We hire out work equipment to warehouses, removal firms and building sites. Their people lift boxes of 5 to 20 kg by hand, up to 15 times a minute, and tire in the lower back. We need a passive back-support exosuit: a harness, worn over work clothes, that stores energy as the wearer bends and gives it back in the lift. There is nothing to charge.

Between lifts people walk, climb stairs, drive and sit, so the wearer must be able to switch the help on and off at the front of the body while standing. Each unit goes to many wearers, gets thrown into vans and comes back sweaty. Whatever stores the energy must come off without tools, for washing or exchange. The suit is a middle-priced product: cost matters, but less than staying in hire.

The maker sews rucksacks and harnesses. The budget allows one small injection mould, and its machines cannot stitch through metal.

| Item | Target or limit |
|---|---|
| Volume | 1,000 a year |
| Help at the low back, bent 80° | 13 N m, within 15 % |
| Same, switched off | 2 N m at most |
| Force on each leg, sitting, switched off | 10 N at most |
| Freedom of the back | 80° forward, 20° sideways, 30° twist |
| Freedom of the hips | -20 to 120° |
| Hand force to switch on | 40 N a side at most |
| Mass | 2.0 kg at most |
| Stand-off from the back | 50 mm at most |
| Fit | back length ±30 mm; waist at least 200 mm larger |
| Overload | 1.5 times the worst working force, no lasting damage |
| Use | -10 to +50 °C, rain and sweat |
| Reference wearer | low-back joint 57 mm in front of the skin; shoulder tops 360 mm above it; hip joints 130 mm below it, 40 mm in front of it, 188 mm apart |

# The design

**What the wearer's joints ask**

A 20 kg box held 400 mm ahead of the low back loads it with 78 N m, so 13 N m is a sixth of that: help, not a hoist. The hard cases are the ends of travel. The suit must give its moment at 80° of bend, survive a deep squat with the back bent, and almost vanish when switched off.

**A soft pull from shoulder to thigh**

A rigid frame with a spring hinge at each hip would press on the front of the shoulders with only 13/0.36 = 36 N. But it needs further free joints for 20° of side bend and 30° of twist, and its pivots must be set anew for each wearer. Elastic bands down the back use the wearer's own joints.

Bands could stop at the belt. At 80° they would pull it upward with about 160 N, and only friction at the waist would resist. So each band runs on over the seat to a thigh wrap. The thigh widens upward, which keeps the conical wrap from riding up.

**Sizing the bands**

Each band lies 81 mm behind the low-back joint and 121 mm behind the hips. For 13 N m it must pull 13/(2 × 0.081) = 80 N. Bending 80° lengthens its path by 114 mm. With 20 mm of preload that is 134 mm, or 31 % of the 437 mm of single ply between the sewn eyes. Woven elastic, polyester over latex, 50 × 2 mm and bought to 80 N at 30 %, fits.

The worst pose, hips at 120° and back at 80°, adds 368 mm. With preload that is 388/437 = 89 % of stretch and 178 N, so I rate band and take-up for 180 N. A 350 mm band would reach 111 %, too near its 120 % limit.

**Hiding 180 mm of slack**

Sitting lengthens the path by 191 mm, so "off" has to release nearly all of that. Each band hangs on a block with a spring reel. From the reel a 2 mm Dyneema cord goes over a sheave and through a Bowden housing to the belt, then round a D-ring on an orange pull strap. A 100 mm pull draws 200 mm of cord: 180 mm off the reel, then 20 mm of band stretch.

A direct pull would need 200 mm of strap. Its ring would then rest about 275 mm behind the buckle, where the band crosses the belt. Doubling the cord avoids that, but ring and buckle must hold 360 N.

Two piled turns on the drum's 27 mm root have room for π(29 + 33) = 195 mm of cord. The spring gives 84 to 110 N mm, or 5 to 8 N on the cord, so it never hangs loose. A bought cam buckle, rated 1 kN, holds the strap. Lifting its lever lets the reel draw the strap back.

**Keeping the pull out of the belt**

The housing takes the cord's compression between back and belt. On the belt, a 3 mm aluminium stay is the strut between buckle and housing stop; without it, 360 N would tighten the belt. At its notches it is 24 mm wide. Direct stress is 360/72 = 5 MPa, and the strap's 7.5 mm offset adds 360 × 7.5/36 = 75 MPa.

Bending the back draws out housing as well. The spare lies in a U under a cloth cover on the belt. It should give about 150 mm against the 116 mm needed, an estimate still to be tested.

At the top, each sheave is pulled down with 360 N and each housing pushes up with 180 N. The remaining 180 N a side goes through a 25 mm load strap into the shoulder strap. The panel only locates the guide bar.

**Hooks that come off by hand**

The band's upper eye slips off two open prongs on the block, and its lower eye carries a hook. Both are 3 mm 6061-T6 plate. The hook's 7 mm bar spans 54 mm; taken as freely supported it sees (90 × 27 − 90 × 12.5)/24.5 = 53 MPa. The peaks are estimated at 77 MPa in the hook and 72 MPa in the D-ring, and need the proof load. The ring is of 6 mm wire: 5 mm would see 125 MPa, and bending stress falls with the cube of the wire, so 125 × (5/6)³ = 72 MPa.

The hook goes into one of three loops on the thigh wrap, 35 mm apart, which sets the back length. A 250 mm belt extender uses the belt's own buckle size.

**Staying flat against a seat**

Sheaves and reels lie flat on the back. The thickest stack is at the belt's upper part: cushion 11, belt 9, slider with the 2 mm gap under it 3, block sleeve 19.5, in all 42.5 mm. The slider is 1 mm polypropylene. Its two tongues lap the belt by more than 160 mm upright and more than 50 mm at 80°, so the blocks never have to climb the belt's edge.

**Processes for 1,000 suits**

Cloth is cut by laser, which needs no tool for its many outlines. Foam, mesh and thin polypropylene are cut on steel-rule dies. Webbing keeps its woven edges and is only cut to length. Aluminium plates are laser-cut, drilled in jigs where they take screws, deburred and anodised, clear except for the black belt stays, which are first rolled to the belt's corner. Housing stops are sawn from flat bar, then drilled and tapped. Sheaves and drums are turned from acetal, which runs dry. The one injection mould goes to the PA6 reel case, whose thin walls, arbor and screw bosses would otherwise be several pieces. It has 1° of draft outside, and a hollow arbor to keep its wall even. Cushion covers are drawn hot over a simple form.

Side-release buckles, slides, ladder locks, D-rings, springs, housings, ferrules, screws and bindings are bought.

**Sewing before the metal goes in**

Sleeves, beds and the cover over the spare housing are sewn to single plies while these are flat. The back panel then closes round its polypropylene stiffener and two aluminium stays, and from there only its rim is stitched. Each belt stay gets its buckle and stop first, and is then held by two sewn loops. Reels are built in their cases, screwed to their blocks and slid into their sleeves. The load straps are turned through the guide bar, and the hood is sewn over it. The wraps are hung from the belt, the cords are reeved, and the bands are hooked in last.

In service the bands come off by hand. With a cord's two knots cut, its housing pulls out alone.

**Check against the brief**

- Volume: not shown; the sewing hours per suit are to be worked out. Cost: not costed.
- Help at 80°: 2 × 81 × 0.081 = 13.1 N m without friction; the band's 10 % tolerance gives 11.8 to 14.4 N m. To be tested.
- Switched off at 80°: 7 N a band gives 1.1 N m without friction. To be tested.
- Sitting, switched off: 8 N a side without friction. To be tested.
- Back: band and slider allow 80° forward, but the housings' spare length, side bend and twist are to be tested on wearers.
- Hips: met. At -20° the path shortens by 42 mm and the block rises only 24 mm, so up to 18 mm of band lies loose.
- Hand force: 2 × 12 = 24 N without friction. Friction is reckoned to halve the reel's 10 N at the strap; at that rate the pull takes about 48 N and misses 40 N. The preload must fall from 12 N to below 10 N a band. To be tested.
- Mass: my own aim is 1.59 kg. Adding up the pieces gives an estimated 1.8 kg, under the limit but over that aim. To be weighed.
- Stand-off: met, 42.5 mm of 50 mm.
- Fit: waist met, 250 mm for 200 mm. The loops reach ±35 mm, but between two of them the band can be 17.5 mm slack: 2 × 71 × 0.081 = 11.5 N m, or 10.4 N m with weak elastic, under the 11.05 N m allowed. There must be more of them, closer together.
- Switching at the front, standing: straps and levers sit at the front of the belt; that the reels draw the straps fully back is to be tested.
- Tool-free removal of the bands: met; a block draws down 180 mm, which brings its prongs below the sleeve.
- Overload: to be tested at 294 N a band, which drives the elastic to its 120 % limit. The nominal 180 N would ask for only 270 N, but a band at the top of its 10 % tolerance can reach 196 N, and 1.5 × 196 = 294 N. The D-ring's estimated peak is then 72 × 294/180 = 118 MPa; in 5 mm wire it would be 204 MPa, about the yield of annealed 316 stainless.
- Climate: polyester, stainless steel and anodised aluminium suit rain and sweat; the elastic's force at -10 °C and its latex's ageing in sweat and at +50 °C are to be tested.
- Life: 15 lifts a minute make 900 an hour; elastic and cord are to be cycled until they fail.

Two more weak spots stay open. In a full squat with the back bent 30° the suit is not off: each band still pulls 71 N. The reels must give more slack, unless the buyer allows this, which is still to be settled. Nothing stops the band before its own 120 % limit, which the overload test reaches: a webbing stop must be added to take the load first. 
A third I do not accept: open pull loops, standing out from the belt, could catch and bring the wearer down on stairs or among racking. So each pull strap ends in a flat tab, 45 mm long and sewn shut, with no opening to catch. The tabs still stand out from the belt. Before any suit goes out on hire it has to be tried, both let out and pulled, whether gloved hands can grip them and racking doesn't hold them.

design.py (build123d, millimetres) builds the pieces and their assembly, and ends with product, the parts list, where each made piece names the folder of its shop programs. Its other words: bodies: what moves as one, the first standing still; joins: how the copies of a body hold; joints: a tree, each at 0 in the pose drawn; stops: copies that meet at the end of a range; springs: their two ends; cables: drawn only; order: each copy with the way it comes from, and how far; show: about six seconds of the product at work; stands: false if it is held, hung or bolted down; mounted: what a wall, door or bench holds; beside: lies by the product; slings: cloth or cord fast to two bodies; bends: pressed aside as the other moves; yearly: how many are made in a year; spec: the ratings, loads, sizes and flows of such a product. Part 1 of 3:

FILE: design.py
"""Passive back-support exosuit as it is worn: x to the wearer's left, y backward, z up from the lower edge of the thigh wraps.

Each side has one woven elastic band. It is hooked to the thigh wrap, slides over seat and belt, and hangs on a block on the back.
From a spring reel on the block a cord goes over a sheave, through a Bowden housing to the belt, round the ring of the orange pull
strap and back to the housing's stop. The sheaves' bar hangs from the shoulders by two load straps, so the band's whole force runs
from shoulder to thigh. The housing and a stay under the pull strap take the cord's pull, so the belt is neither lifted nor tightened.

The strap's 100 mm draw in 200 mm of cord: 180 off the reel, then 20 of stretch. The reel keeps 5 to 8 N on the cord, so it is never
slack. When the buckle's lever is lifted, the reel winds the cord in and draws the strap back to its stop with 5 N, friction counted.

The band lies 81 mm behind the low back's axis and 121 mm behind the hips'. It has 437 mm of single ply between its sewn eyes.
                                       path grows by   straps let out   straps pulled
    upright                                 0 mm           5 N             12 N
    back bent 80 degrees                  114 mm           7 N             81 N, 13 N m from both bands
    sitting, hips 90 degrees              191 mm           8 N            113 N
    squat, hips 120 and back 30 degrees   297 mm          71 N            154 N
    hips 120 and back 80 degrees          368 mm         104 N            178 N, 89 % of stretch
Nothing ends the band's stretch before its own 120 %.
"""
import math
from dataclasses import dataclass, replace
from functools import cache

from build123d import *


CLOTH, HEAVY, MESH, FOAM = 1, 1.5, 2, 6  # shell cloth, heavy cloth, spacer mesh and EVA core
PAD = CLOTH + FOAM + MESH
LIGHT_WEB, LOAD_WEB = 1, 1.5  # webbing thicknesses
NARROW, MEDIUM, WIDE = 20, 25, 30  # webbing widths
TAPE, LEAF, BEAD = 0.5, 7, 3  # corded binding: thickness, reach over the face, and how far it stands past the edge
EDGE_R = 10  # corners of bound panels
PLY_GAP = 0.1  # between two plies of one strap
BAR = 3  # the bars that webbing turns round
RAMP = 30  # the slope at which a returning ply comes down
CHAMFER = 0.3

# Bought acetal hardware: where its bars lie along the webbing
WEB_BAR, RAIL, PLUG_BAR_X, PLUG_END_X, LOCK_BAR_X, LOCK_END_X = 3.5, 2.5, -6.5, -16, -9.5, 6.5

# The wearer's joints
BACK_AXIS = (0, 45, 440)
HIP_X, HIP_Y, HIP_Z = 94, 5, 310
BEND, SIDE_BEND, TWIST, HIP_RANGE = 80, 20, 30, (-20, 120)

# Belt: its plan, then its edges as (way round from the middle of the back, height)
BACK_Y = 122  # show face of belt and back panel
BUCKLE_AT, BELT_SIDE_ANGLE, BELT_REAR_R = (107, -93, 387), 66, 70
BELT_END_AT, BELT_FRONT_ANGLE, BELT_FRONT_R = (21, -130, 384), 12, 50
BELT_TOP = [(100, 505), (170, 489), (234, 469), (300, 447), (364, 429), (415, 418), (456, 412)]
BELT_BOTTOM = [(50, 302), (95, 303), (150, 330), (205, 369), (250, 379), (300, 374), (364, 366), (415, 359), (456, 355)]
BELT_BACK_Z = (302, 510)
PATCH_LENGTH, PATCH_HEIGHT, PATCH_FROM, PATCH_Z = 54, 38, 394, 383
CLOSURE_Z, CLOSURE_MOUTH = 377, 12  # the buckle's mouth lies on the left wing
CLOSURE_SEAM, CLOSURE_TAIL, CLOSURE_R, TAIL_KEEPER_AT = 46, 50, 40, 431
TUNNEL_FROM, TUNNEL_TO, TUNNEL_HEIGHT, TUNNEL_HALF = 72, 126, 12.5, 19
TUNNEL_FLAP, TUNNEL_NOTCH = 30, 24  # over the eye of the pull strap, and clear of the hip strap
CUSHION, CUSHION_R, CUSHION_FLANGE = (140, 104, 10), 18, 8
CHANNEL_WIDTH, CHANNEL_DEPTH, CHANNEL_PITCH, CHANNEL_LENGTH = 10, 4, 46, 70  # air channels
LUMBAR_CUSHION_Z, BACK_CUSHION_Z = 420, 648

# Aluminium plate fittings and their screws
FITTING, SLOT, FITTING_GAP = BAR, 5, 4
SCREW_D, SCREW_HOLE, SCREW_HEAD, POST_SCREW_LENGTH = 3, 3.4, 6.72, 8  # ISO 10642 M3

# Pull strap and bought cam buckle: x forward along the strap, z out from the belt stay
STRAP_SLOPE, STRAP_Z = 11, 5.2
PULL, PULL_LAP = 100, 16  # travel, and the bar-tacked lap of the rear eye
RING_WIRE, RING_DEPTH, RING_LIFT = 6, 22, 2.5  # the D-ring bears twice the band's force, 72 MPa at 360 N; its eye rises clear of the stay
TAB_TURN, TAB_TURN_R, TAB_LENGTH, TAB_BIGHT = 28, 20, 45, 1.5  # the pull tab is sewn shut as far as its fold
BRIDGE, BRIDGE_WIDTH, BRIDGE_WALL, WAY = (-27, -14.5), 46, 1.5, WIDE + 2
ANVIL_TOP, FOOT_END, FOOT_WIDTH, BUCKLE_SCREWS = 5.1, -6, 24, [(-11, -6), (-11, 6)]
LEVER, LEVER_WIDTH, LEVER_THICK, LEVER_CORNER_R, WINDOW, WINDOW_R = (-13, 16), 44, 3, 11, (-9, 12), 5
PIVOT, PIN_D, PIN_PLAY, BARREL_R, CAM_LIFT, CAM_WIDTH = (-21.5, 10.8), 4, 0.1, 3.2, 20, WAY - 0.6
CAM_TEETH = [(-5, 3.6), (8, 4.2), (14, 3.9), (22, 4.7), (28, 4.4), (36, 5.3)]  # (angle ahead of plumb, radius)
TAB_END = -17  # of the pull tab's lap, which is too thick for the open cam

# Belt stay, the strut between buckle and housing stop
BELT_STAY_WIDTH, BELT_STAY_TURN, BELT_STAY_PAD = 28, 58, 25  # how far it goes round the belt's corner, and its flat end
STAY_LOOP, STAY_LOOP_X, STAY_NOTCH = 15, (-36, -180), 2
STOP, STOP_BORE_Y, STOP_SCREW_X, STOP_SOCKET = (20, 20, 8), 6, 5.5, 12
CORD, CORD_HOLE, CORD_FLARE, HOUSING = 2, 2.5, 1, 5
FERRULE_D, FERRULE_LENGTH, FERRULE_END, FERRULE_SEAT = 5.8, 18, 1, 5.7

# The spare length of each housing, which the back's bend draws out, lies in a U under a cover on the belt
HOUSING_BOW = [(118, 133, 424), (95, 134, 412), (77, 134, 390), (67, 134, 364), (56, 134, 343), (36, 134, 335), (15, 133, 344), (6, 131, 367)]
BOW_COVER_Z, BOW_COVER_END_Z, BOW_COVER_HEIGHT, BOW_COVER_R = (324, 428), (342, 398), 15, 20
BOW_COVER_SEAM, BOW_COVER_FLANGE = 142, 8  # the way round the belt to its two seams
HOUSING_SLEEVE_TOP, HOUSING_SLEEVE_HEIGHT = 604, 6.5

# Back panel, bands and take-up
PANEL_Z, PANEL_HALF, NECK_SCOOP = (562, 772), (78, 112), 12
STIFFENER, STAY, STAY_X, STAY_Z = 2, (15, 170, 2), 36, 660
PANEL = 2 * CLOTH + STIFFENER + STAY[2]
# Woven elastic, polyester over latex, bought to 80 N at 30 % of stretch, 135 N at 60 % and 180 N at 90 %, each within a tenth
BAND_WIDTH, BAND_THICK, BAND_LAP, BAND_LIFT = 50, 2, 27, 3.3
BAND_EYE = 2 * BAND_THICK  # the gap in each eye; a plate lies in its middle, and seats in its round end
EYE_LIFT, EYE_SEAT = BAND_THICK + (BAND_EYE - FITTING) / 2, math.sqrt(BAND_EYE ** 2 - FITTING ** 2) / 2
BAND_FORCE = 180  # newtons that a band and its take-up are rated for
BAND_X, BAND_Z, KNEE_R = 44, (100, 625), 10  # its line at the sheave, the heights of its two eyes, and its bend at the hook
PRELOAD = 20  # of the band, with the strap pulled
SLACK = 2 * PULL - PRELOAD
HOOK_WIDTH, HOOK_SHOULDER, HOOK_GAP_X, HOOK_TILT = 68, 18, 4, 16  # it rides up on the next loop
HOOK_BAR, HOOK_WAIST, HOOK_PRONG = 7, 11, 8  # the metal above, between and below its two slots
HOOK_HEIGHT = HOOK_BAR + HOOK_WAIST + HOOK_PRONG + 2 * SLOT
BLOCK_WIDTH, BLOCK_BAR, BLOCK_SHOULDER, BLOCK_NOSE_R, BLOCK_GAP_X = 68, 10, 14, 21, 3
BLOCK_SLEEVE_Z, BLOCK_SLEEVE_HEIGHT, BLOCK_SLEEVE_FLANGE = (458, 668), 18.5, 5
SLIDER, SLIDER_HALF, SLIDER_NOTCH = 1, 43, 18
SLIDER_Z = (345, 454, 672, 696)  # its tongues' tips, its lower edge, and the two edges of its head
TONGUE_WIDTH, TONGUE_TAPER = 40, 40
BED, BED_Z, BED_HALF = 2, (620, 735), (78, 62)
SLEEVE_Z, SLEEVE_HEIGHT = (322, 420), 8.5
SPINE_TAPE_Z, HANGER_Z, HANGER = (303, 590), 752, (46, 15)
PLATE, PLATE_CORNER_R = (124, 36, 3), 6
GUIDE_Z, GUIDE, GUIDE_SCREW_PITCH, STOP_DROP = 716, (124, 32), (110, 16), 31
EAR_AT, EAR_TURN, EAR_BAR = (77, -7), 4, 8  # the slots of the guide bar's ears, which take the load straps
LOAD_STRAP_LAP, LOAD_STRAP_CREST, LOAD_STRAP_R = 38, ((84, 118, 771), 245, 83), 4  # its eye's lap, and its way over the panel's rim
LOAD_STRAP_ON, LOAD_STRAP_END = (60, 20), 6  # where it lies on the shoulder's pattern, and how far it runs on past the next bend
HOOD_Z, HOOD_HALF, HOOD_HEIGHT, HOOD_FLANGE = (658, 760), (88, 60), 22, 9
INSERT_D, GUIDE_SCREW_LENGTH = 4, 6
SHEAVE_RIM, SHEAVE_WIDTH, SHEAVE_BORE, GROOVE_WIDTH = 3, 6, 7, 2.5
POST_D, POST_LENGTH, POST_HEAD, POST_SLOT = SHEAVE_BORE - 0.1, 6.4, (13, 2), (1.5, 1)
GUARD_D, GUARD_LENGTH, GUARD_GAP, GUARD_TURN = 3, 10, 0.5, 25  # two spring pins keep the cord on each sheave
CORD_R, GUIDE_X = (BAND_X - STOP_BORE_Y) / 2, (BAND_X + STOP_BORE_Y) / 2
SHEAVE_ROOT = 2 * CORD_R - CORD
SHEAVE_D = SHEAVE_ROOT + 2 * SHEAVE_RIM
GUARD_R = (SHEAVE_D + GUARD_D) / 2 + GUARD_GAP
GUIDE_POSTS = [(hand * GUIDE_X, 0) for hand in (-1, 1)]
GUIDE_STOP_SCREWS = [(0, end * STOP_SCREW_X - STOP_DROP) for end in (-1, 1)]
GUIDE_SCREWS = [(hand * GUIDE_SCREW_PITCH[0] / 2, end * GUIDE_SCREW_PITCH[1] / 2) for hand in (-1, 1) for end in (-1, 1)]
GUIDE_GUARDS = [(hand * GUIDE_X + end * GUARD_R * math.cos(math.radians(GUARD_TURN)), GUARD_R * math.sin(math.radians(GUARD_TURN)))
                for hand in (-1, 1) for end in (-1, 1)]

# Reel on each block: z out from its plate, y toward the sheave. Two turns of the drum take up the slack
REEL_Y, REEL_TURNS, REEL_PLAY = 29, 2, 0.2
DRUM_D, DRUM_ROOT, DRUM_WIDTH, DRUM_BORE, HUB_D, HUB_SLIT = 37, 27, 5.5, 8, 12, 1.5
KNOT_POCKET, KNOT_Y, KNOT_HOLE = (10, 5), 9, 2.2
CASE_BORE, CASE_WALL, CASE_DRAFT, CASE_MOUTH, CASE_SLIT = 38, 1.6, 1, (15, 100), 2.5  # the cord's mouth is in degrees from +x
CASE_BOSS, CASE_BOSS_R, CASE_BOSS_TURN = (8, 7.5), 23.2, 35
SPRING_STRIP, SPRING_HALF_TURNS, SPRING_TANG, SPRING_HOOK = (4, 0.35), 33, 1.8, 4
ARBOR_SEAT, ARBOR_DEPTH, ARBOR_DRAFT = DRUM_BORE - REEL_PLAY, FITTING + EYE_LIFT, 0.6
SPRING_Z = DRUM_WIDTH + 2 * REEL_PLAY
HUB_HEIGHT = SPRING_Z + SPRING_STRIP[0] - REEL_PLAY
CASE_HEIGHT = HUB_HEIGHT + 2 * REEL_PLAY + CASE_WALL
CASE_SCREWS = [(hand * CASE_BOSS_R * math.cos(math.radians(CASE_BOSS_TURN)), -CASE_BOSS_R * math.sin(math.radians(CASE_BOSS_TURN))) for hand in (-1, 1)]

# Shoulder strap: the planes that it lies on as (point, azimuth, elevation, radius onto it), and its pattern
SHOULDER_ROOT = (70, BACK_Y - PANEL - TAPE, 735)
STERNUM_X, STERNUM_Y, STERNUM_Z, CHEST_SLOPE = 70, -57, 716, 28
SHOULDER_PLANES = [((100, 97, 774), 165, 50, 45), ((102, 15, 800), 90, 77, 60), ((STERNUM_X, STERNUM_Y, STERNUM_Z), 7, CHEST_SLOPE, 70),
                   ((142, -45, 620), 64, 0, 30), ((146, -16, 535), 84, -14, 60)]
SHOULDER_INNER = [(-16, -32), (70, -11), (168, 24), (238, 54), (266, 73), (287, 104), (301, 136), (311, 170), (322, 204), (338, 244)]
SHOULDER_OUTER = [(-16, 32), (60, 51), (134, 75), (184, 98), (213, 123), (233, 151), (249, 181), (264, 212), (284, 243), (300, 266)]
SHOULDER_TIP_R = 16
TRIM_AT, TRIM, TRIM_TURN = (144, 48), (18, 56), 15
LOCK_AT, LOCK_TURN = (269, 163), 63  # the ladder lock on the pattern
COVER_FROM, COVER_TO, COVER_HEIGHT = 14, 74, 7
UNDERARM_LENGTH = 128
UNDERARM_GRIP, LOCK_LAP = 36, 20  # the tail's length below the cover, and the lap of the lock's loop
WING_UPPER = [(0, -22), (60, -6), (120, 28), (170, 61), (206, 76)]
WING_LOWER = [(0, 22), (55, 36), (110, 66), (160, 92), (202, 103)]
WING_AT, WING_R = (50, BACK_Y + TAPE, 590), 80
CLIP_X, STERNUM_MOUTH, STERNUM_SLIDE_X, ROLL_X, ROLL_R = 72, -4, 39, -33, 8
PIPING = [(160, 23), (193, 37), (226, 51.5), (238, 56.5), (248, 61), (257, 66.5), (267, 76), (281, 96), (296, 129), (304, 153), (311, 176), (319, 199)]
PIPING_D, PIPING_Z, PIPING_WEB, PIPING_FLANGE = 4, 4.8, 0.8, 5.5  # its cord stands on a thin neck
CLIP_LENGTH, CLIP_WALL, CLIP_THROAT, CLIP_SQUEEZE = 14, 1.4, 1.6, 0.2

# Thigh wrap: a cone wound through (azimuth, radius at the floor, height of the top edge, radius onto that face)
WRAP_SLOPE, WRAP_REAR = 6.2, (180, 71, 148)
WRAP_OUTER_TURN = [(150, 72, 153, 25), (120, 73, 159, 58), (90, 73, 161, 35), (62, 73, 154, 35), (34, 73, 147, 60), (6, 73, 143, 60), (-22, 73, 141, 60)]
WRAP_INNER_TURN = [(210, 70, 144, 25), (242, 69, 141, 55), (274, 68, 139, 55), (306, 67.5, 139, 55), (338, 67.5, 139, 54.5), (366, 67.5, 140, 54.5),
                   (394, 67.5, 141, 54.5), (422, 67.5, 142, 54.5)]
WRAP = HEAVY + MESH
CUFF = 40
SPREADER = [(-22, 138), (22, 138), (85, 30), (55, 16), (-55, 16), (-85, 30)]
GRIP, GRIP_Z = (150, 80, 1), 75
SIDE_STRAP_Z, SIDE_STRAP_LEAN, SIDE_STRAP_PLANE = 118, -1, ((178, HIP_Y, 260), 72, 7.5)
SIDE_STRAP_R, SIDE_RING_AT, SIDE_RING_SLOT = 30, 197, 8  # the ring lies over the hip's axis
SIDE_LAP, HIP_LAP, SIDE_SLIDE_AT = 30, 36, 25
HIP_STRAP_TILT, HIP_STRAP_LENGTH = 8.5, 73
LEG_LOOP_Z, LEG_LOOP_PITCH = 81, 35  # three like loops for the hook fit the wearer's back by 35 mm each way
LEG_LOOP_HEIGHT, LEG_LOOP_RAMP, LEG_TACK = 6.5, 60, 12

# Belt extender
EXTENDER_LENGTH, EXTENDER_FOLD_R, EXTENDER_AT, EXTENDER_TURN = 250, 5, (40, 215), 10


@dataclass
class Fold:
    """A rolled bend in flat goods. A positive angle turns away from the show face."""
    place: Location     # where the flat before it lies
    start: Vector       # a point of the line where it begins
    way: Vector         # square to that line
    angle: float
    radius: float

    @property
    def length(self):
        return math.radians(abs(self.angle)) * self.radius

    @property
    def axis(self):
        return Axis(self.start - Vector(0, 0, math.copysign(self.radius, self.angle)), Vector(0, 0, 1).cross(self.way))

    def after(self, run):
        """Where the flat lies that leaves the bend after this run."""
        turn = Location((0, 0, 0), self.axis.direction, self.angle * run / self.length)
        return self.place * Pos(self.axis.position) * turn * Pos(-self.axis.position - self.way * run)


class Drape:
    """The form that flat goods take when worn. The pattern's x and y lie in the plane, and z is the height over the show face.
    Steps lead ahead (+x) and behind: a straight run, a bend (angle, radius), or a bend onto a plane (plane, radius)."""

    def __init__(self, plane, ahead=(), behind=()):
        self.place, self.sides, self.ends = plane.location, [], []
        for sense, steps in ((1, ahead), (-1, behind)):
            place, x, folds = self.place, 0, []
            for step in steps:
                if not isinstance(step, tuple):
                    x += sense * step
                    continue
                (angle, radius), way, start = step, Vector(sense, 0), Vector(x, 0)
                if isinstance(angle, Plane):
                    goal = Plane(place.inverse() * angle.location)
                    sign, lean = math.copysign(1, -goal.origin.Z), Vector(goal.z_dir.X, goal.z_dir.Y)
                    angle, way = sign * goal.z_dir.get_angle(Vector(0, 0, 1)), lean.normalized() * sign
                    start = way * (goal.origin.dot(goal.z_dir) / lean.dot(way) - radius * math.tan(math.radians(abs(angle) / 2)))
                folds.append(fold := Fold(place, start, way, angle, radius))
                place, x = fold.after(fold.length), (start.dot(way) + fold.length) / way.X
            self.sides.append(folds)
            self.ends.append(x)

    def at(self, x, y, z=0):
        """The place of a point of the pattern."""
        place = self.place
        for folds in self.sides:
            for fold in folds:
                run = (Vector(x, y) - fold.start).dot(fold.way)
                if run <= 0:
                    break
                place = fold.after(min(run, fold.length))
        return place * Pos(x, y, z)

    def laid(self, pattern, low, high):
        """The pattern as a solid between two heights."""
        faces, middle = [], list(pattern.faces())
        for folds in self.sides:
            middle, rest = parted(middle, folds[0].start, folds[0].way) if folds else (middle, [])
            for fold, following in zip(folds, [*folds[1:], None]):
                count = math.ceil(abs(fold.angle) / 100)
                for k in range(count):
                    bent, rest = parted(rest, fold.start + fold.way * fold.length * (k + 1) / count, fold.way)
                    faces += [rolled(face, fold, fold.length * (k + 0.5) / count, low) for face in bent]
                flat, rest = parted(rest, following.start, following.way) if following else (rest, [])
                faces += [fold.after(fold.length) * Pos(0, 0, low) * face for face in flat]
        faces += [self.place * Pos(0, 0, low) * face for face in middle]
        return Solid.thicken(Shell(faces), high - low)


def parted(faces, start, way):
    """What lies before a line of the pattern, and what lies beyond it."""
    bits = [bit for face in faces for bit in face.split(Plane(start, z_dir=way), Keep.ALL)]
    return [[bit for bit in bits if ((bit.center() - start).dot(way) > 0) == beyond] for beyond in (False, True)]


def rolled(face, fold, run, height):
    """A part of the pattern that lies within a bend, about this run, on the bend's cylinder."""
    sign, across = math.copysign(1, fold.angle), fold.axis.direction
    radius, middle = fold.radius + sign * height, fold.start + fold.way * run

    def seen(p):
        return Vector(radius * math.sin((p - middle).dot(fold.way) / fold.radius), (p - middle).dot(across))

    def curve(edge):
        points = [seen(edge @ (k / 12)) for k in range(13)]
        straight = min(max(abs((p - points[0]).X) for p in points), max(abs((p - points[0]).Y) for p in points)) < 1e-6
        return Edge.make_line(points[0], points[-1]) if straight else Edge.make_spline(points, parameters=list(range(13)))

    outline = Face(Wire([curve(edge) for edge in face.edges()]))
    box = outline.bounding_box()
    centre, side = Vector(0, box.min.Y - 5, height - sign * radius), Vector(radius * math.sin(1), 0, sign * radius * math.cos(1))
    arc = Edge.make_three_point_arc(centre + Vector(-side.X, 0, side.Z), centre + Vector(0, 0, sign * radius), centre + side)
    prism = Solid.extrude(Pos(0, 0, height - radius - 1) * outline, (0, 0, 2 * radius + 2))
    patch = (Face.extrude(arc, (0, box.size.Y + 10, 0)) & prism).face()
    return fold.after(run) * Plane(middle, fold.way, (0, 0, 1)).location * (patch if patch.normal_at().Z > 0 else -patch)


def facing(point, azimuth, elevation=0):
    """The plane through a point that looks so far to the left of straight ahead, and so far up; its x is level."""
    a, e = math.radians(azimuth), math.radians(elevation)
    return Plane(point, (math.cos(a), math.sin(a), 0), (math.sin(a) * math.cos(e), -math.cos(a) * math.cos(e), math.sin(e)))


def along(plane, point, turn):
    """The same plane with its origin over a point, and its x turned."""
    spot = plane.to_local_coords(Vector(point))
    return Plane(plane.location * Pos(spot.X, spot.Y) * Rot(Z=turn))


def ramp(drop, angle, first, second):
    """Steps that carry a strap over to a parallel level."""
    a = math.radians(abs(angle))
    return [(angle, first), (drop - (first + second) * (1 - math.cos(a))) / math.sin(a), (-angle, second)]


def reach(steps):
    """How far these steps carry a strap along its first flat."""
    drape = Drape(Plane.XY, steps)
    return drape.at(drape.ends[0], 0).position.X


def ramp_length(thick, bar=BAR):
    a = math.radians(RAMP)
    return 3 * thick * math.sin(a) + ramp(bar - PLY_GAP, RAMP, thick, 2 * thick)[1] * math.cos(a)


def eye(thick, bar_width, lap, over=True, bar=BAR):
    """Steps that turn a strap round a bar and back onto itself, over its show face or under it."""
    if over:
        return [(-180, bar / 2 + thick), bar_width, *ramp(bar - PLY_GAP, -RAMP, 2 * thick, thick), lap]
    return [(180, bar / 2), bar_width, *ramp(bar - PLY_GAP, RAMP, thick, 2 * thick), lap]


@dataclass
class Blank:
    """What the cutting room needs to know of a piece."""
    drape: Drape
    pattern: Sketch
    low: float
    high: float
    mirrored: bool = False


def between(first, second):
    """A pattern between two curved edges, cut straight at both ends."""
    with BuildSketch() as pattern:
        with BuildLine():
            Spline(*first)
            Spline(*second)
            for end in (0, -1):
                Line(first[end], second[end])
        make_face()
    return pattern.sketch


def cut_goods(drape, pattern, low, high):
    with BuildPart() as piece:
        add(drape.laid(pattern, low, high))
    piece.part.blank = Blank(drape, pattern, low, high)
    return piece.part


def strap(drape, width, thick):
    """A straight length of webbing from one end of its drape to the other."""
    ahead, behind = drape.ends
    with BuildSketch() as pattern:
        with Locations(((ahead + behind) / 2, 0)):
            Rectangle(ahead - behind, width)
    return cut_goods(drape, pattern.sketch, 0, thick)


def arch(half, height, corner, angle, flange, length, thick=CLOTH):
    """A cloth tunnel along y, sewn down by two flanges on z = 0."""
    steps = [half, *ramp(height, angle, corner, 2 * thick), flange]
    return strap(Drape(Plane.XY.offset(height), steps, steps), length, thick)


def bound(drape, pattern, low, high):
    """Corded binding tape, folded round the edge of a panel."""
    def section(point, tangent):
        inward = Vector(-tangent.Y, tangent.X) * sense
        at = lambda d, z: drape.at(point.X + inward.X * d, point.Y + inward.Y * d, z).position
        top, bottom = high + TAPE, low - TAPE
        corners = [at(*p) for p in ((0, top), (LEAF, top), (LEAF, high), (0, high), (0, low), (LEAF, low), (LEAF, bottom), (0, bottom))]
        bead = Edge.make_bezier(corners[-1], at(-BEAD * 4 / 3, bottom), at(-BEAD * 4 / 3, top), corners[0])
        return Wire([*(Edge.make_line(a, b) for a, b in zip(corners, corners[1:])), bead])

    rim = pattern.face().outer_wire()
    edges = rim.order_edges()
    probe = edges[0] @ 0.5 + Vector(0, 0, 1).cross(edges[0] % 0.5)
    sense = 1 if pattern.face().is_inside(probe) else -1
    rings = []
    for edge in edges:
        count = 5 * math.ceil(edge.length / 30)
        rings += [section(edge @ (k / count), edge % (k / count)) for k in range(count)]
    runs = [Solid.make_loft([*rings, rings[0]][k:k + 6]) for k in range(0, len(rings), 5)]
    faces = [face for run in runs for face in run.faces() if len(face.edges()) == 4]
    with BuildPart() as piece:
        add(Solid(Shell(faces)))
    return piece.part


def right_hand(left):
    with BuildPart() as piece:
        add(mirror(left, Plane.YZ, mode=Mode.PRIVATE))
    if hasattr(left, "blank"):
        piece.part.blank = replace(left.blank, mirrored=True)
    return piece.part


def both_sides(place):
    """The left place, and the right one for a piece that is symmetric about its own xz plane."""
    plane = Plane(place)
    flip = lambda v: (-v.X, v.Y, v.Z)
    return [plane.location, Plane(flip(plane.origin), flip(plane.x_dir), flip(plane.z_dir)).location]


def on_back(x, y, z):
    """A place on the wearer's back: y up, z out from the body."""
    return facing((x, y, z), 180).location


def back_pair(x, y, z):
    return [on_back(x, y, z), on_back(-x, y, z)]


def other_side(point):
    return (-point[0], *point[1:])


def across_the_back(crest, *folds, flange):
    """The drape of a cover that lies evenly about the spine. Its folds (plane, radius) are those of the wearer's left."""
    return Drape(Plane(crest), *([*((Plane(both_sides(plane.location)[k]), radius) for plane, radius in folds), flange] for k in (1, 0)))


def symmetric(half):
    """A pattern from the corners of its +x half."""
    with BuildSketch(mode=Mode.PRIVATE) as pattern:
        Polygon(*half, *map(other_side, half[::-1]), align=None)
    return pattern.sketch


def thigh_face(azimuth, radius):
    a = math.radians(azimuth)
    return facing((HIP_X + radius * math.sin(a), HIP_Y - radius * math.cos(a), 0), azimuth, -WRAP_SLOPE)


BELT_SIDE, BELT_FRONT = facing(BUCKLE_AT, BELT_SIDE_ANGLE), facing(BELT_END_AT, BELT_FRONT_ANGLE)
BELT_FRONT_RIGHT = facing(other_side(BELT_END_AT), -BELT_FRONT_ANGLE)
BELT = Drape(facing((0, BACK_Y, 0), 180), [(facing(other_side(BUCKLE_AT), -BELT_SIDE_ANGLE), BELT_REAR_R), (BELT_FRONT_RIGHT, BELT_FRONT_R)],
             [(BELT_SIDE, BELT_REAR_R), (BELT_FRONT, BELT_FRONT_R)])
BUCKLE = along(BELT_SIDE, BUCKLE_AT, 180 + STRAP_SLOPE)
CLOSURE = Plane(along(BELT_FRONT, (*BELT_END_AT[:2], CLOSURE_Z), 0).location * Pos(CLOSURE_MOUTH, 0, CLOTH))
BACK_PANEL = Drape(facing((0, BACK_Y, 0), 180))
SHOULDER_STEPS = [(facing(point, azimuth, elevation), radius) for point, azimuth, elevation, radius in SHOULDER_PLANES]
SHOULDER = Drape(Plane(SHOULDER_ROOT, (0, 0, 1), (0, 1, 0)), SHOULDER_STEPS)
LOCK = Plane(SHOULDER.at(*LOCK_AT) * Rot(Z=LOCK_TURN))
STERNUM = facing((0, STERNUM_Y, STERNUM_Z), 0, CHEST_SLOPE)
THIGH = Drape(thigh_face(*WRAP_REAR[:2]), *([(thigh_face(a, r), bend) for a, r, _, bend in turn] for turn in (WRAP_INNER_TURN, WRAP_OUTER_TURN)))


# ---- Belt
@cache
def belt_pattern():
    with BuildSketch() as pattern:
        add(between(*([*[(-u, z) for u, z in edge[::-1]], (0, middle), *edge] for edge, middle in zip((BELT_BOTTOM, BELT_TOP), BELT_BACK_Z))))
        fillet(pattern.vertices(), EDGE_R)
    return pattern.sketch


def make_belt_face():
    return cut_goods(BELT, belt_pattern(), -CLOTH, 0)


def make_belt_core():
    return cut_goods(BELT, belt_pattern(), -CLOTH - FOAM, -CLOTH)


def make_belt_lining():
    return cut_goods(BELT, belt_pattern(), -PAD, -PAD + MESH)


def make_belt_binding():
    return bound(BELT, belt_pattern(), -PAD, 0)


def make_end_patch():
    """Takes the box stitches of the closure."""
    corner = BELT.sides[0][1]
    flat = PATCH_FROM + PATCH_LENGTH - corner.start.X - corner.length
    steps = [flat, (math.degrees((PATCH_LENGTH - flat) / BELT_FRONT_R), BELT_FRONT_R)]
    return strap(Drape(Plane.XY, steps), PATCH_HEIGHT, CLOTH)


@cache
def make_left_tunnel():
    """Shields the pull strap from the arm. It is sewn to the lower binding and to the face."""
    crest = Plane(BUCKLE.location * Pos(-(TUNNEL_FROM + TUNNEL_TO) / 2, 0, TUNNEL_HEIGHT) * Rot(Z=-90))
    drape = Drape(crest, [TUNNEL_HALF - 3, *ramp(TUNNEL_HEIGHT, 43, 10, 4), 6], [TUNNEL_HALF, *ramp(TUNNEL_HEIGHT - TAPE, 84, 2.5, 2), 3.5])
    half, skirt = (TUNNEL_TO - TUNNEL_FROM) / 2, -TUNNEL_HALF - TUNNEL_HEIGHT * 0.8
    with BuildSketch() as pattern:
        top, bottom = drape.ends
        Polygon((bottom, half), (bottom, TUNNEL_NOTCH - half), (skirt, TUNNEL_NOTCH - half), (skirt, -half), (-TUNNEL_HALF, -half - 16),
                (-TUNNEL_HALF, -half - TUNNEL_FLAP), (TUNNEL_HALF, -half - TUNNEL_FLAP), (top, -half), (top, half), align=None)
    return cut_goods(drape, pattern.sketch, 0, CLOTH)


def make_right_tunnel():
    return right_hand(make_left_tunnel())


def make_cord_ring():
    """A welded D-ring. Its straight bar lies along y."""
    half, corner = (WIDE + 1 + RING_WIRE) / 2, 3.5
    with BuildPart() as piece:
        with BuildLine() as path:
            FilletPolyline((half - RING_DEPTH, -half), (0, -half), (0, half), (half - RING_DEPTH, half), radius=corner)
            ThreePointArc((half - RING_DEPTH, half), (-RING_DEPTH, 0), (half - RING_DEPTH, -half))
        for edge in path.edges():
            with BuildSketch(Plane(edge @ 0, z_dir=edge % 0)):
                Circle(RING_WIRE / 2)
            sweep(path=edge)
    return piece.part


def make_bow_cover():
    """Holds the spare length of both housings flat on the belt. It is sewn at its two ends; bands and housings slide under it."""
    foot = BELT.at(-BOW_COVER_SEAM, 0)
    drape = across_the_back(on_back(0, BACK_Y + BOW_COVER_HEIGHT, 0), (facing(foot.position, 100), BOW_COVER_R), (Plane(foot * Pos(-BOW_COVER_FLANGE)), 2 * CLOTH),
                            flange=(math.degrees(BOW_COVER_FLANGE / BELT_REAR_R), BELT_REAR_R))
    flat, end, (bottom, top), (low, high) = drape.sides[0][0].start.X, drape.ends[0], BOW_COVER_Z, BOW_COVER_END_Z
    return cut_goods(drape, symmetric([(flat - BOW_COVER_R, bottom), (end, low), (end, high), (flat + BOW_COVER_R, high), (flat, top)]), 0, CLOTH)


def make_tail_keeper():
    """Sewn to the end patch above the closure strap, and to the binding below it."""
    half, height = MEDIUM / 2 - 0.5, 2.6
    upper, lower = [half, *ramp(height, 45, 1.5, 2), 8], [half, *ramp(height + CLOTH - TAPE, 45, 1.5, 2), 4]
    return strap(Drape(Plane.XY.offset(height), upper, lower), WIDE, CLOTH)


def cushion_plan(grow):
    with BuildSketch() as plan:
        RectangleRounded(CUSHION[0] + 2 * grow, CUSHION[1] + 2 * grow, CUSHION_R + grow)
    return plan.sketch


def make_cushion_foam():
    with BuildSketch() as pattern:
        add(cushion_plan(0))
        with GridLocations(CHANNEL_PITCH, 0, 2, 1):
            SlotOverall(CHANNEL_LENGTH, CHANNEL_WIDTH + 2 * CLOTH, rotation=90, mode=Mode.SUBTRACT)
    return cut_goods(Drape(Plane.XY), pattern.sketch, 0, CUSHION[2])


def cushion_form(skin):
    """The cushion with a skin of this thickness over it, on its sewing flange."""
    with BuildPart() as form:
        with BuildSketch(Plane.XY.offset(skin - CLOTH)):
            Rectangle(CUSHION[0] + 2 * CUSHION_FLANGE, CUSHION[1] + 2 * CUSHION_FLANGE)
        extrude(amount=CLOTH)
        extrude(cushion_plan(CLOTH + skin), CUSHION[2] + skin)
        fillet(form.edges().group_by(Axis.Z)[-1], 3 + skin)
        with BuildSketch(Plane.XY.offset(CUSHION[2] + skin)):
            with GridLocations(CHANNEL_PITCH, 0, 2, 1):
                SlotOverall(CHANNEL_LENGTH - 2 * skin, CHANNEL_WIDTH + 2 * CLOTH - 2 * skin, rotation=90)
        extrude(amount=-CHANNEL_DEPTH, mode=Mode.SUBTRACT)
        for height, radius in ((0, 2 * CLOTH - skin), (CUSHION[2] - CHANNEL_DEPTH, 2 * CLOTH - skin), (CUSHION[2], CLOTH + skin)):
            level = form.faces().filter_by(Plane.XY).filter_by_position(Axis.Z, height + skin - 0.1, height + skin + 0.1)
            fillet([edge for face in level for wire in face.inner_wires() or [face.outer_wire()] for edge in wire.edges()], radius)
    return form.part


def make_cushion_cover():
    with BuildPart() as piece:
        add(cushion_form(CLOTH))
        add(cushion_form(0), mode=Mode.SUBTRACT)
    return piece.part


# ---- Bought acetal hardware: x along the webbing, z = 0 under the standing ply
def web_bar(x, width, z=LIGHT_WEB, length=WEB_BAR, thick=BAR):
    with Locations((x, 0, z)):
        Box(length, width + 2, thick, align=(Align.MIN, Align.CENTER, Align.MIN))


def socket_end(width):
    """Where the bar of a socket begins."""
    return width + 2 + WEB_BAR


def buckle_socket(width):
    """Side-release buckle for webbing of this width: the half with the windows."""
    body, half, height = width + 2, width / 2 + 3.5, width / 5 + 4
    with BuildPart() as piece:
        with BuildSketch() as plan:
            Polygon((0, -half), (body, -half + 0.5), (body, half - 0.5), (0, half), align=None)
            with Locations((body / 2 + 1, half + 3), (body / 2 + 1, -half - 3)):
                Circle(7.5, mode=Mode.SUBTRACT)
        extrude(amount=height)
        chamfer(piece.edges().group_by(Axis.Z)[-1], 1)
        with Locations((0, 0, height / 2)):
            Box(body - 2, 2 * half - 4, height - 3, align=(Align.MIN, Align.CENTER, Align.CENTER), mode=Mode.SUBTRACT)
        with BuildSketch() as tail:
            with Locations((body, 0)):
                Rectangle(2 * WEB_BAR, width + 1 + 2 * RAIL, align=(Align.MIN, Align.CENTER))
                fillet(tail.vertices().group_by(Axis.X)[-1], 2)
                Rectangle(2 * WEB_BAR, width + 1, align=(Align.MIN, Align.CENTER), mode=Mode.SUBTRACT)
        extrude(amount=height - 2)
        web_bar(socket_end(width), width)
    return piece.part


def buckle_plug(width):
    """The half with the two prongs, and with a ladder that locks the webbing."""
    body, half, height = width + 2, width / 2 + 3.5, width / 5 + 4
    with BuildPart() as piece:
        with BuildSketch() as head:
            Rectangle(3 - PLUG_END_X, width + 1 + 2 * RAIL, align=(Align.MAX, Align.CENTER))
            fillet(head.vertices().group_by(Axis.X)[0], 2)
            with Locations((-3, 0)):
                Rectangle(-PLUG_END_X, width + 1, align=(Align.MAX, Align.CENTER), mode=Mode.SUBTRACT)
        extrude(amount=height - 1)
        web_bar(PLUG_BAR_X - WEB_BAR, width)
        web_bar(PLUG_END_X - 3, width, 2.3, 3)
        with BuildSketch(Plane.XY.offset(1.7)):
            Polygon((0, half - 4.2), (body - 6, half - 6), (body - 5.5, half - 3), (body / 2 + 3, half - 0.8), (body / 2 - 3, half - 0.8),
                    (body / 2 - 3, half - 2.2), (0, half - 2.2), align=None)
            mirror(about=Plane.XZ)
            Rectangle(body - 5, 4, align=(Align.MIN, Align.CENTER))
        extrude(amount=height - 3.4)
    return piece.part


def tri_glide(width, plies):
    """A slide that sets a strap's length: two bars over the plies and one under them."""
    with BuildPart() as piece:
        with BuildSketch(Plane.XY.offset(-2)):
            RectangleRounded(13, width + 1 + 2 * RAIL, 2.4)
            Rectangle(13, width + 1, mode=Mode.SUBTRACT)
        extrude(amount=plies + 4)
        web_bar(-1.5, width, -2, 3, 2)
        web_bar(-6.5, width, plies, 2.5, 2)
        web_bar(4, width, plies, 2.5, 2)
    return piece.part


def make_belt_socket():
    return buckle_socket(MEDIUM)


def make_belt_plug():
    return buckle_plug(MEDIUM)


def make_sternum_socket():
    return buckle_socket(NARROW)


def make_sternum_plug():
    return buckle_plug(NARROW)


def make_sternum_slide():
    return tri_glide(NARROW, 2 * LIGHT_WEB + PLY_GAP)


def make_side_slide():
    return tri_glide(MEDIUM, 2 * LOAD_WEB + PLY_GAP)


def make_side_ring():
    with BuildPart() as piece:
        with BuildSketch():
            RectangleRounded(SIDE_RING_SLOT + 2 * WEB_BAR, MEDIUM + 1 + 2 * RAIL, 2.4)
            Rectangle(SIDE_RING_SLOT, MEDIUM + 1, mode=Mode.SUBTRACT)
        extrude(amount=BAR)
    return piece.part


def make_ladder_lock():
    with BuildPart() as piece:
        with BuildSketch():
            RectangleRounded(2 * (WEB_BAR - LOCK_BAR_X), NARROW + 1 + 2 * RAIL, 2.4)
            Rectangle(2 * (WEB_BAR - LOCK_BAR_X), NARROW + 1, mode=Mode.SUBTRACT)
        extrude(amount=6)
        web_bar(LOCK_BAR_X - WEB_BAR, NARROW)
        web_bar(-WEB_BAR, NARROW)
        web_bar(LOCK_END_X, NARROW, 2.3, 6, 3.7)
    return piece.part


def make_sternum_clip():
    """A C-section on the piping's cord, which lies along y. Its throat is far narrower than the cord, and its bore squeezes it to hold the height."""
    outer = PIPING_D / 2 + CLIP_WALL
    with BuildPart() as piece:
        with BuildSketch(Plane.XY.offset(LIGHT_WEB)):
            with Locations((CLIP_WALL - outer, 0)):
                RectangleRounded(2 * WEB_BAR + CLIP_WALL, NARROW + 5, 1.5, align=(Align.MAX, Align.CENTER))
            with Locations((-outer, 0)):
                Rectangle(WEB_BAR, NARROW + 1, align=(Align.MAX, Align.CENTER), mode=Mode.SUBTRACT)
        extrude(amount=BAR)
        with BuildSketch(Plane.XZ):
            with Locations((0, PIPING_Z)):
                Circle(outer)
                Circle((PIPING_D - CLIP_SQUEEZE) / 2, mode=Mode.SUBTRACT)
                Rectangle(CLIP_THROAT, outer, align=(Align.CENTER, Align.MAX), mode=Mode.SUBTRACT)
        extrude(amount=CLIP_LENGTH / 2, both=True)
    return piece.part


# ---- Belt closure and extender
def make_closure_strap():
    """Sewn to the right wing. It runs through the plug's ladder, and its tail comes back under a keeper."""
    start = along(BELT_FRONT_RIGHT, (*other_side(BELT_END_AT)[:2], CLOSURE_Z), 0).offset(CLOTH)
    bridge = Drape(start, [(CLOSURE, CLOSURE_R)])
    to_bar = (bridge.sides[0][0].after(bridge.sides[0][0].length).inverse() * CLOSURE.location).position.X + PLUG_BAR_X - bridge.ends[0]
    back = to_bar - WEB_BAR - ramp_length(LIGHT_WEB)
    steps = [(CLOSURE, CLOSURE_R), to_bar, *eye(LIGHT_WEB, WEB_BAR, back), (-2 * BELT_FRONT_ANGLE, CLOSURE_R + 2 * LIGHT_WEB + PLY_GAP), CLOSURE_TAIL]
    return strap(Drape(start, steps, [CLOSURE_SEAM]), MEDIUM, LIGHT_WEB)


def make_socket_loop():
    """Its two plies follow the belt round the left wing."""
    flat, wrap, radius = 2, 13, BELT_FRONT_R + CLOTH
    lower = [WEB_BAR + ramp_length(LIGHT_WEB) + flat, (wrap, radius)]
    upper = [*eye(LIGHT_WEB, WEB_BAR, flat), (-wrap, radius + 2 * LIGHT_WEB + PLY_GAP)]
    return strap(Drape(Plane.XY, lower, upper), MEDIUM, LIGHT_WEB)


def make_extender_strap():
    """Adds its own length to the belt. It lies buckled to itself, as it is packed."""
    buckle, fold = socket_end(MEDIUM) - PLUG_BAR_X, (-180, EXTENDER_FOLD_R)
    arm = (EXTENDER_LENGTH / 2 - buckle - math.pi * EXTENDER_FOLD_R) / 2
    lap = eye(LIGHT_WEB, WEB_BAR, arm - 10)
    return strap(Drape(Plane.XY, [arm, fold, 2 * arm + buckle, fold, arm, *lap], lap), MEDIUM, LIGHT_WEB)


# ---- Cam buckle, belt stay and pull strap
def make_buckle_frame():
    """The bought buckle's base: an anvil under a bridge, which guards the cam and stops the lever, and a foot with two tapped holes."""
    lift = math.radians(CAM_LIFT)
    roof = PIVOT[1] + (LEVER_THICK / 2 + (BRIDGE[1] - PIVOT[0]) * math.sin(lift)) / math.cos(lift)
    with BuildPart() as piece:
        with BuildSketch(Plane.YZ.offset(BRIDGE[0])):
            RectangleRounded(BRIDGE_WIDTH, roof + BRIDGE_WALL, 3, align=(Align.CENTER, Align.MIN))
            with Locations((0, ANVIL_TOP)):
                Rectangle(WAY, roof - ANVIL_TOP, align=(Align.CENTER, Align.MIN), mode=Mode.SUBTRACT)
        extrude(amount=BRIDGE[1] - BRIDGE[0])
        with BuildSketch():
            with Locations((FOOT_END, 0)):
                RectangleRounded(FOOT_END - PIVOT[0], FOOT_WIDTH, 3, align=(Align.MAX, Align.CENTER))
        extrude(amount=ANVIL_TOP)
        with Locations(*BUCKLE_SCREWS):
            Hole(SCREW_D / 2)
        with Locations(Pos(PIVOT[0], 0, PIVOT[1]) * Rot(X=90)):
            Hole(PIN_D / 2)
    return piece.part


def make_buckle_cam():
    """The buckle's toothed cam with its lever, about the pivot. The strap's pull, its own spring and any knock press it shut; a finger lifts it."""
    teeth = [(r * math.sin(math.radians(a)), -r * math.cos(math.radians(a))) for a, r in CAM_TEETH]
    neck, half = LEVER[0] - PIVOT[0], LEVER_THICK / 2
    with BuildPart() as piece:
        with BuildSketch(Plane.XY.offset(-half)) as plan:
            with Locations((neck, 0)):
                Rectangle(LEVER[1] - LEVER[0], LEVER_WIDTH, align=(Align.MIN, Align.CENTER))
            fillet(plan.vertices().group_by(Axis.X)[-1], LEVER_CORNER_R)
            fillet(plan.vertices().group_by(Axis.X)[0], WINDOW_R)
            with Locations((sum(WINDOW) / 2 - PIVOT[0], 0)):
                RectangleRounded(WINDOW[1] - WINDOW[0], WAY, WINDOW_R, mode=Mode.SUBTRACT)
        extrude(amount=LEVER_THICK)
        fillet(piece.edges().group_by(Axis.Z)[-1], 1)
        with BuildSketch(Plane.XZ):
            Circle(BARREL_R)
            Polygon((-2, -2), *teeth, (BARREL_R + 1, -half), (neck + 1, -half), (neck + 1, half), (0, half), align=None)
        extrude(amount=CAM_WIDTH / 2, both=True)
        Cylinder((PIN_D - PIN_PLAY) / 2, BRIDGE_WIDTH, rotation=(90, 0, 0))
    return piece.part


def belt_stay_drape():
    corner = BELT.sides[1][0]
    pad = Plane(corner.after(corner.length - math.radians(BELT_STAY_TURN) * BELT_REAR_R))
    return Drape(BUCKLE, [FOOT_END], [(pad, BELT_REAR_R), BELT_STAY_PAD])


BELT_STAY = belt_stay_drape()
BELT_STOP = BELT_STAY.at(BELT_STAY.ends[1] + STOP[0] / 2 + 1, 0)
STAY_SCREWS = [*(BUCKLE.location * Pos(point) for point in BUCKLE_SCREWS), *(BELT_STOP * Pos(end * STOP_SCREW_X) for end in (-1, 1))]


def screws_from_below(*places):
    """Countersunk, so that the plate lies flat on what is under it."""
    with Locations(*[place * Rot(X=180) for place in places]):
        CounterSinkHole(SCREW_HOLE / 2, SCREW_HEAD / 2, FITTING + 1, counter_sink_angle=90)


@cache
def make_left_belt_stay():
    """Carries the buckle at one end and the housing's stop at the other. The two loops that hold it on the belt lie in its notches."""
    front, rear = BELT_STAY.ends
    with BuildSketch() as pattern:
        with Locations(((front + rear) / 2, 0)):
            RectangleRounded(front - rear, BELT_STAY_WIDTH, 3)
        with Locations(*[(x, edge * BELT_STAY_WIDTH / 2) for x in STAY_LOOP_X for edge in (-1, 1)]):
            RectangleRounded(STAY_LOOP + 3, 2 * STAY_NOTCH, 1.5, mode=Mode.SUBTRACT)
    with BuildPart() as piece:
        add(BELT_STAY.laid(pattern.sketch, 0, FITTING))
        screws_from_below(*STAY_SCREWS)
    piece.part.blank = Blank(BELT_STAY, pattern.sketch, 0, FITTING)
    return piece.part


def make_right_belt_stay():
    return right_hand(make_left_belt_stay())


def make_stay_loop():
    return arch(BELT_STAY_WIDTH / 2 - STAY_NOTCH, FITTING, 1, 70, 6, STAY_LOOP, LIGHT_WEB)


def make_housing_stop():
    """Two sockets face -x. On the back panel each takes a housing's ferrule; on the belt the second takes the cord's knotted end."""
    length, width, height = STOP
    radius, bore = FERRULE_SEAT / 2, CORD_HOLE / 2
    seat = STOP_SOCKET - length / 2
    with BuildPart() as piece:
        Box(length, width, height, align=(Align.CENTER, Align.CENTER, Align.MIN))
        for y in (-STOP_BORE_Y, STOP_BORE_Y):
            with BuildSketch(Plane((0, y, height / 2))):
                Polygon((-length / 2, 0), (length / 2, 0), (length / 2, bore + CORD_FLARE), (length / 2 - CORD_FLARE, bore),
                        (seat + (radius - bore) / math.tan(math.radians(59)), bore), (seat, radius), (-length / 2, radius), align=None)
            revolve(axis=Axis((0, y, height / 2), (1, 0, 0)), mode=Mode.SUBTRACT)
        with GridLocations(2 * STOP_SCREW_X, 0, 2, 1):
            Hole(SCREW_D / 2)
    return piece.part


def make_housing_ferrule():
    """Lines a socket and stands out of it. The housing is a push fit in it, and the taut cord keeps it seated."""
    with BuildPart() as piece:
        Cylinder(FERRULE_D / 2, FERRULE_LENGTH, align=(Align.CENTER, Align.CENTER, Align.MIN))
        with Locations((0, 0, FERRULE_LENGTH)):
            CounterBoreHole(CORD_HOLE / 2, HOUSING / 2, FERRULE_LENGTH - FERRULE_END)
    return piece.part


PULL_EYE_FLAT = ramp_length(LOAD_WEB, RING_WIRE - RING_LIFT) + RING_WIRE / 2
PULL_EYE_X = BRIDGE[0] - PULL - PULL_LAP - PULL_EYE_FLAT


def make_pull_strap():
    """Its rear eye holds the D-ring, and its front end is a flat tab, sewn shut so that nothing catches in it.
    Doubled, at either end, it is too thick for the open buckle, so it cannot run out."""
    straight, lap = LEVER[1] + 2, TAB_LENGTH - TAB_BIGHT - ramp_length(LOAD_WEB, TAB_BIGHT)
    tab = [straight, (TAB_TURN, TAB_TURN_R), TAB_LENGTH, *eye(LOAD_WEB, TAB_BIGHT, lap, bar=TAB_BIGHT),
           (-TAB_TURN, TAB_TURN_R + 2 * LOAD_WEB + PLY_GAP), straight - TAB_END]
    rise = ramp(RING_LIFT, -RAMP, 2 * LOAD_WEB, LOAD_WEB)
    rear_eye = [PULL + PULL_LAP - BRIDGE[0], *rise, PULL_EYE_FLAT - reach(rise), (180, RING_WIRE / 2), RING_WIRE / 2,
                *ramp(RING_WIRE - RING_LIFT - PLY_GAP, RAMP, LOAD_WEB, 2 * LOAD_WEB), PULL_LAP]
    return strap(Drape(Plane.XY, tab, rear_eye), WIDE, LOAD_WEB)


# ---- Bands and take-up
def plate_fitting(pattern):
    with BuildPart() as piece:
        extrude(pattern, FITTING)
    piece.part.blank = Blank(Drape(Plane.XY), pattern, 0, FITTING)
    return piece.part


def web_slot(width, y):
    with Locations((0, y)):
        SlotOverall(width + SLOT - 1, SLOT, mode=Mode.SUBTRACT)

def make_band_hook():
    """Sewn into the band's lower eye. A loop of the leg strap goes onto the long prong first. 77 MPa at the band's rated force."""
    half, top = HOOK_WIDTH / 2, WIDE / 2 + HOOK_PRONG + 1
    with BuildSketch() as pattern:
        Polygon((-half, 0), (half, 0), (half, HOOK_SHOULDER), (top, HOOK_HEIGHT), (-top, HOOK_HEIGHT), (-half, HOOK_SHOULDER), align=None)
        fillet(pattern.vertices(), 5)
        web_slot(BAND_WIDTH, HOOK_BAR + SLOT / 2)
        web_slot(WIDE, HOOK_HEIGHT - HOOK_PRONG - SLOT / 2)
        with Locations((HOOK_GAP_X, HOOK_HEIGHT)):
            Rectangle(FITTING_GAP, 2 * HOOK_PRONG + SLOT, mode=Mode.SUBTRACT)
        fillet([v for v in pattern.vertices() if abs(v.X - HOOK_GAP_X) < FITTING_GAP], 1.5)
    return plate_fitting(pattern.sketch)


def make_block_plate():
    """Carries the reel. The band's upper eye slips off its two prongs, for washing or for a new band. y = 0 is the edge that it bears on."""
    half, flank = BLOCK_WIDTH / 2, math.hypot(BLOCK_WIDTH / 2, REEL_Y - BLOCK_SHOULDER)
    turn = math.acos(BLOCK_NOSE_R / flank) - math.atan2(REEL_Y - BLOCK_SHOULDER, half)
    nose = (BLOCK_NOSE_R * math.cos(turn), REEL_Y + BLOCK_NOSE_R * math.sin(turn))
    with BuildSketch() as pattern:
        with BuildLine():
            FilletPolyline(other_side(nose), (-half, BLOCK_SHOULDER), (-half, -BLOCK_BAR), (half, -BLOCK_BAR), (half, BLOCK_SHOULDER), nose, radius=6)
            ThreePointArc(nose, (0, REEL_Y + BLOCK_NOSE_R), other_side(nose))
        make_face()
        web_slot(BAND_WIDTH, SLOT / 2)
        with Locations((BLOCK_GAP_X, -BLOCK_BAR)):
            Rectangle(FITTING_GAP, 2 * BLOCK_BAR + SLOT, mode=Mode.SUBTRACT)
        fillet([v for v in pattern.vertices() if abs(v.X - BLOCK_GAP_X) < FITTING_GAP and v.Y < SLOT], 1.5)
    with BuildPart() as piece:
        extrude(pattern.sketch, FITTING)
        with Locations((0, REEL_Y)):
            Hole(ARBOR_SEAT / 2)
        screws_from_below(*[Pos(x, REEL_Y + y) for x, y in CASE_SCREWS])
    piece.part.blank = Blank(Drape(Plane.XY), pattern.sketch, 0, FITTING)
    return piece.part


def make_reel_drum():
    """The cord is knotted in its pocket and piles up in the groove. Paid out, it pulls straight on the arbor, and the spring carries none of the load."""
    with BuildPart() as piece:
        with BuildSketch(Plane.XZ) as section:
            Polygon((DRUM_BORE / 2, 0), (DRUM_D / 2, 0), (DRUM_D / 2, DRUM_WIDTH), (HUB_D / 2, DRUM_WIDTH), (HUB_D / 2, HUB_HEIGHT), (DRUM_BORE / 2, HUB_HEIGHT), align=None)
            chamfer([v for v in section.vertices() if (v.X, v.Y) != (HUB_D / 2, DRUM_WIDTH)], CHAMFER)
            with Locations((DRUM_ROOT / 2, DRUM_WIDTH / 2)):
                SlotOverall(DRUM_D, GROOVE_WIDTH, align=(Align.MIN, Align.CENTER), mode=Mode.SUBTRACT)
        revolve(axis=Axis.Z)
        with BuildSketch(), Locations((0, KNOT_Y)):
            SlotOverall(*KNOT_POCKET)
        extrude(amount=DRUM_WIDTH, mode=Mode.SUBTRACT)
        with Locations(Pos(0, DRUM_D / 2, DRUM_WIDTH / 2) * Rot(X=-90)):
            Hole(KNOT_HOLE / 2, DRUM_D / 2 - KNOT_Y)
        with Locations((0, 0, DRUM_WIDTH)):
            Box(HUB_SLIT, HUB_D, HUB_HEIGHT, align=(Align.CENTER, Align.MIN, Align.MIN), mode=Mode.SUBTRACT)
    return piece.part


def drafted(d, height, z=0):
    """A round that narrows upward by the case's draft."""
    with BuildPart(mode=Mode.PRIVATE) as form:
        with Locations((0, 0, z)):
            Cone(d / 2, d / 2 - height * math.tan(math.radians(CASE_DRAFT)), height, align=(Align.CENTER, Align.CENTER, Align.MIN))
    return form.part


def case_outside():
    """The reel's case before it is hollowed: a round with two bosses."""
    with BuildPart(mode=Mode.PRIVATE) as form:
        add(drafted(CASE_BORE + 2 * CASE_WALL, CASE_HEIGHT))
        fillet(form.edges().group_by(Axis.Z)[-1], CASE_WALL + 0.2)
        with Locations(*CASE_SCREWS):
            add(drafted(*CASE_BOSS))
    return form.part


def arbor_core():
    """The hollow of the arbor, which keeps its wall even with the case's."""
    with BuildPart(mode=Mode.PRIVATE) as form:
        with BuildSketch(Plane.XY.offset(CASE_HEIGHT)):
            Circle(DRUM_BORE / 2 - CASE_WALL)
        extrude(amount=-CASE_HEIGHT - ARBOR_DEPTH, taper=ARBOR_DRAFT)
    return form.part


def make_reel_case():
    """Shuts in drum and spring. Its arbor goes through the block plate, which takes the cord's pull, and ends as a skid on the slider.
    The spring hooks round the edge of the slit."""
    roof, mouth = CASE_HEIGHT - CASE_WALL, [CASE_BORE * Vector(1, 0).rotate(Axis.Z, angle) for angle in CASE_MOUTH]
    with BuildPart() as piece:
        add(case_outside())
        add(drafted(CASE_BORE, roof), mode=Mode.SUBTRACT)
        with BuildSketch():
            Polygon((0, 0), *mouth, align=None)
        extrude(amount=DRUM_WIDTH - 1, taper=3, mode=Mode.SUBTRACT)
        with BuildSketch(Plane.XY.offset(roof)):
            Circle(ARBOR_SEAT / 2)
        extrude(amount=-roof - ARBOR_DEPTH, taper=ARBOR_DRAFT)
        chamfer(piece.edges().group_by(Axis.Z)[0], 2 * CHAMFER)
        fillet(piece.edges().filter_by(GeomType.CIRCLE).filter_by_position(Axis.Z, roof - 0.01, roof + 0.01).sort_by(SortBy.RADIUS)[:2], CASE_WALL / 4)
        add(arbor_core(), mode=Mode.SUBTRACT)
        with BuildSketch(), Locations((0, -CASE_BORE / 2)):
            Rectangle(CASE_SLIT, 4 * CASE_WALL, align=(Align.MAX, Align.CENTER))
        extrude(amount=roof - REEL_PLAY, taper=CASE_DRAFT, mode=Mode.SUBTRACT)
        with Locations(*CASE_SCREWS):
            Cylinder(INSERT_D / 2, 2 * (CASE_BOSS[1] - CASE_WALL), mode=Mode.SUBTRACT)
    return piece.part


def make_reel_spring():
    """A power spring, drawn in even coils. Its tang lies in the drum's hub, and its hook round the case's wall. Paying out winds it tighter."""
    width, thick = SPRING_STRIP
    inner, outer = HUB_D / 2, CASE_BORE / 2 - thick - 2 * REEL_PLAY
    step, bend = (outer - inner) / (SPRING_HALF_TURNS - 1), thick
    coils = [(180, inner + k * step) for k in range(SPRING_HALF_TURNS)]
    hook = [(-180, CASE_WALL / 2 + REEL_PLAY + thick), SPRING_HOOK]
    start = Plane((0, inner, width / 2), (1, 0, 0), (0, 1, 0))
    return strap(Drape(start, [*coils, *hook], [(90, bend), SPRING_TANG - bend]), width, thick)


def make_guide_bar():
    """Carries the two sheaves and, on its tongue, the housings' stop. It hangs from the shoulders by its two ears; four screws keep it on the panel."""
    ears = [Pos(hand * EAR_AT[0], EAR_AT[1]) * Rot(Z=-hand * EAR_TURN) for hand in (-1, 1)]
    (side, edge), tongue, tip, bar = (size / 2 for size in GUIDE), STOP[1] / 2, MEDIUM / 2 + EAR_BAR, SLOT / 2 + EAR_BAR
    ear = [tuple((ears[1] * Pos(point)).position)[:2] for point in ((tip, -bar), (tip, bar), (-MEDIUM / 2 - 3, bar))]
    with BuildSketch() as pattern:
        add(symmetric([(tongue, -STOP_DROP - STOP[0] / 2 - 2), (tongue, -edge), (side, -edge), *ear, (side, edge)]))
        fillet(pattern.vertices(), 3)
        with Locations(*ears):
            web_slot(MEDIUM, 0)
        with Locations(*GUIDE_SCREWS):
            Circle(SCREW_HOLE / 2, mode=Mode.SUBTRACT)
    with BuildPart() as piece:
        extrude(pattern.sketch, FITTING)
        screws_from_below(*[Pos(point) for point in GUIDE_POSTS + GUIDE_STOP_SCREWS])
        with Locations(*GUIDE_GUARDS):
            Hole(GUARD_D / 2)
    piece.part.blank = Blank(Drape(Plane.XY), pattern.sketch, 0, FITTING)
    return piece.part


def make_guide_bed():
    """Firm foam under the back plate and the slider's head. It brings the slider level with the rib wings that pass under it."""
    (bottom, top), (wide, narrow) = BED_Z, BED_HALF
    half = [(wide, bottom), (wide, SLIDER_Z[-1]), (narrow, GUIDE_Z), (narrow, top)]
    with BuildSketch() as pattern:
        add(symmetric(half))
        fillet(pattern.vertices(), 4)
    return cut_goods(BACK_PANEL, pattern.sketch, 0, BED)


def make_back_plate():
    """Sewn through its bed to the back face. It only locates the guide bar."""
    with BuildPart() as piece:
        with BuildSketch() as pattern:
            RectangleRounded(*PLATE[:2], PLATE_CORNER_R)
        extrude(amount=PLATE[2])
        with Locations(*GUIDE_SCREWS):
            Hole(INSERT_D / 2)
    piece.part.blank = Blank(Drape(Plane.XY), pattern.sketch, 0, PLATE[2])
    return piece.part


def bush(d, bore, length):
    with BuildPart() as piece:
        Cylinder(d / 2, length, align=(Align.CENTER, Align.CENTER, Align.MAX))
        Hole(bore / 2)
    return piece.part


def make_plate_insert():
    return bush(INSERT_D, SCREW_D, PLATE[2])


def make_cord_guard():
    return bush(GUARD_D, GUARD_D - 1.2, GUARD_LENGTH)


def make_sheave():
    with BuildPart() as piece:
        with BuildSketch(Plane.XZ) as section:
            with Locations((SHEAVE_BORE / 2, 0)):
                Rectangle((SHEAVE_D - SHEAVE_BORE) / 2, SHEAVE_WIDTH, align=(Align.MIN, Align.MIN))
            chamfer(section.vertices(), CHAMFER)
            with Locations((SHEAVE_ROOT / 2, SHEAVE_WIDTH / 2)):
                SlotOverall(SHEAVE_D, GROOVE_WIDTH, align=(Align.MIN, Align.CENTER), mode=Mode.SUBTRACT)
        revolve(axis=Axis.Z)
    return piece.part
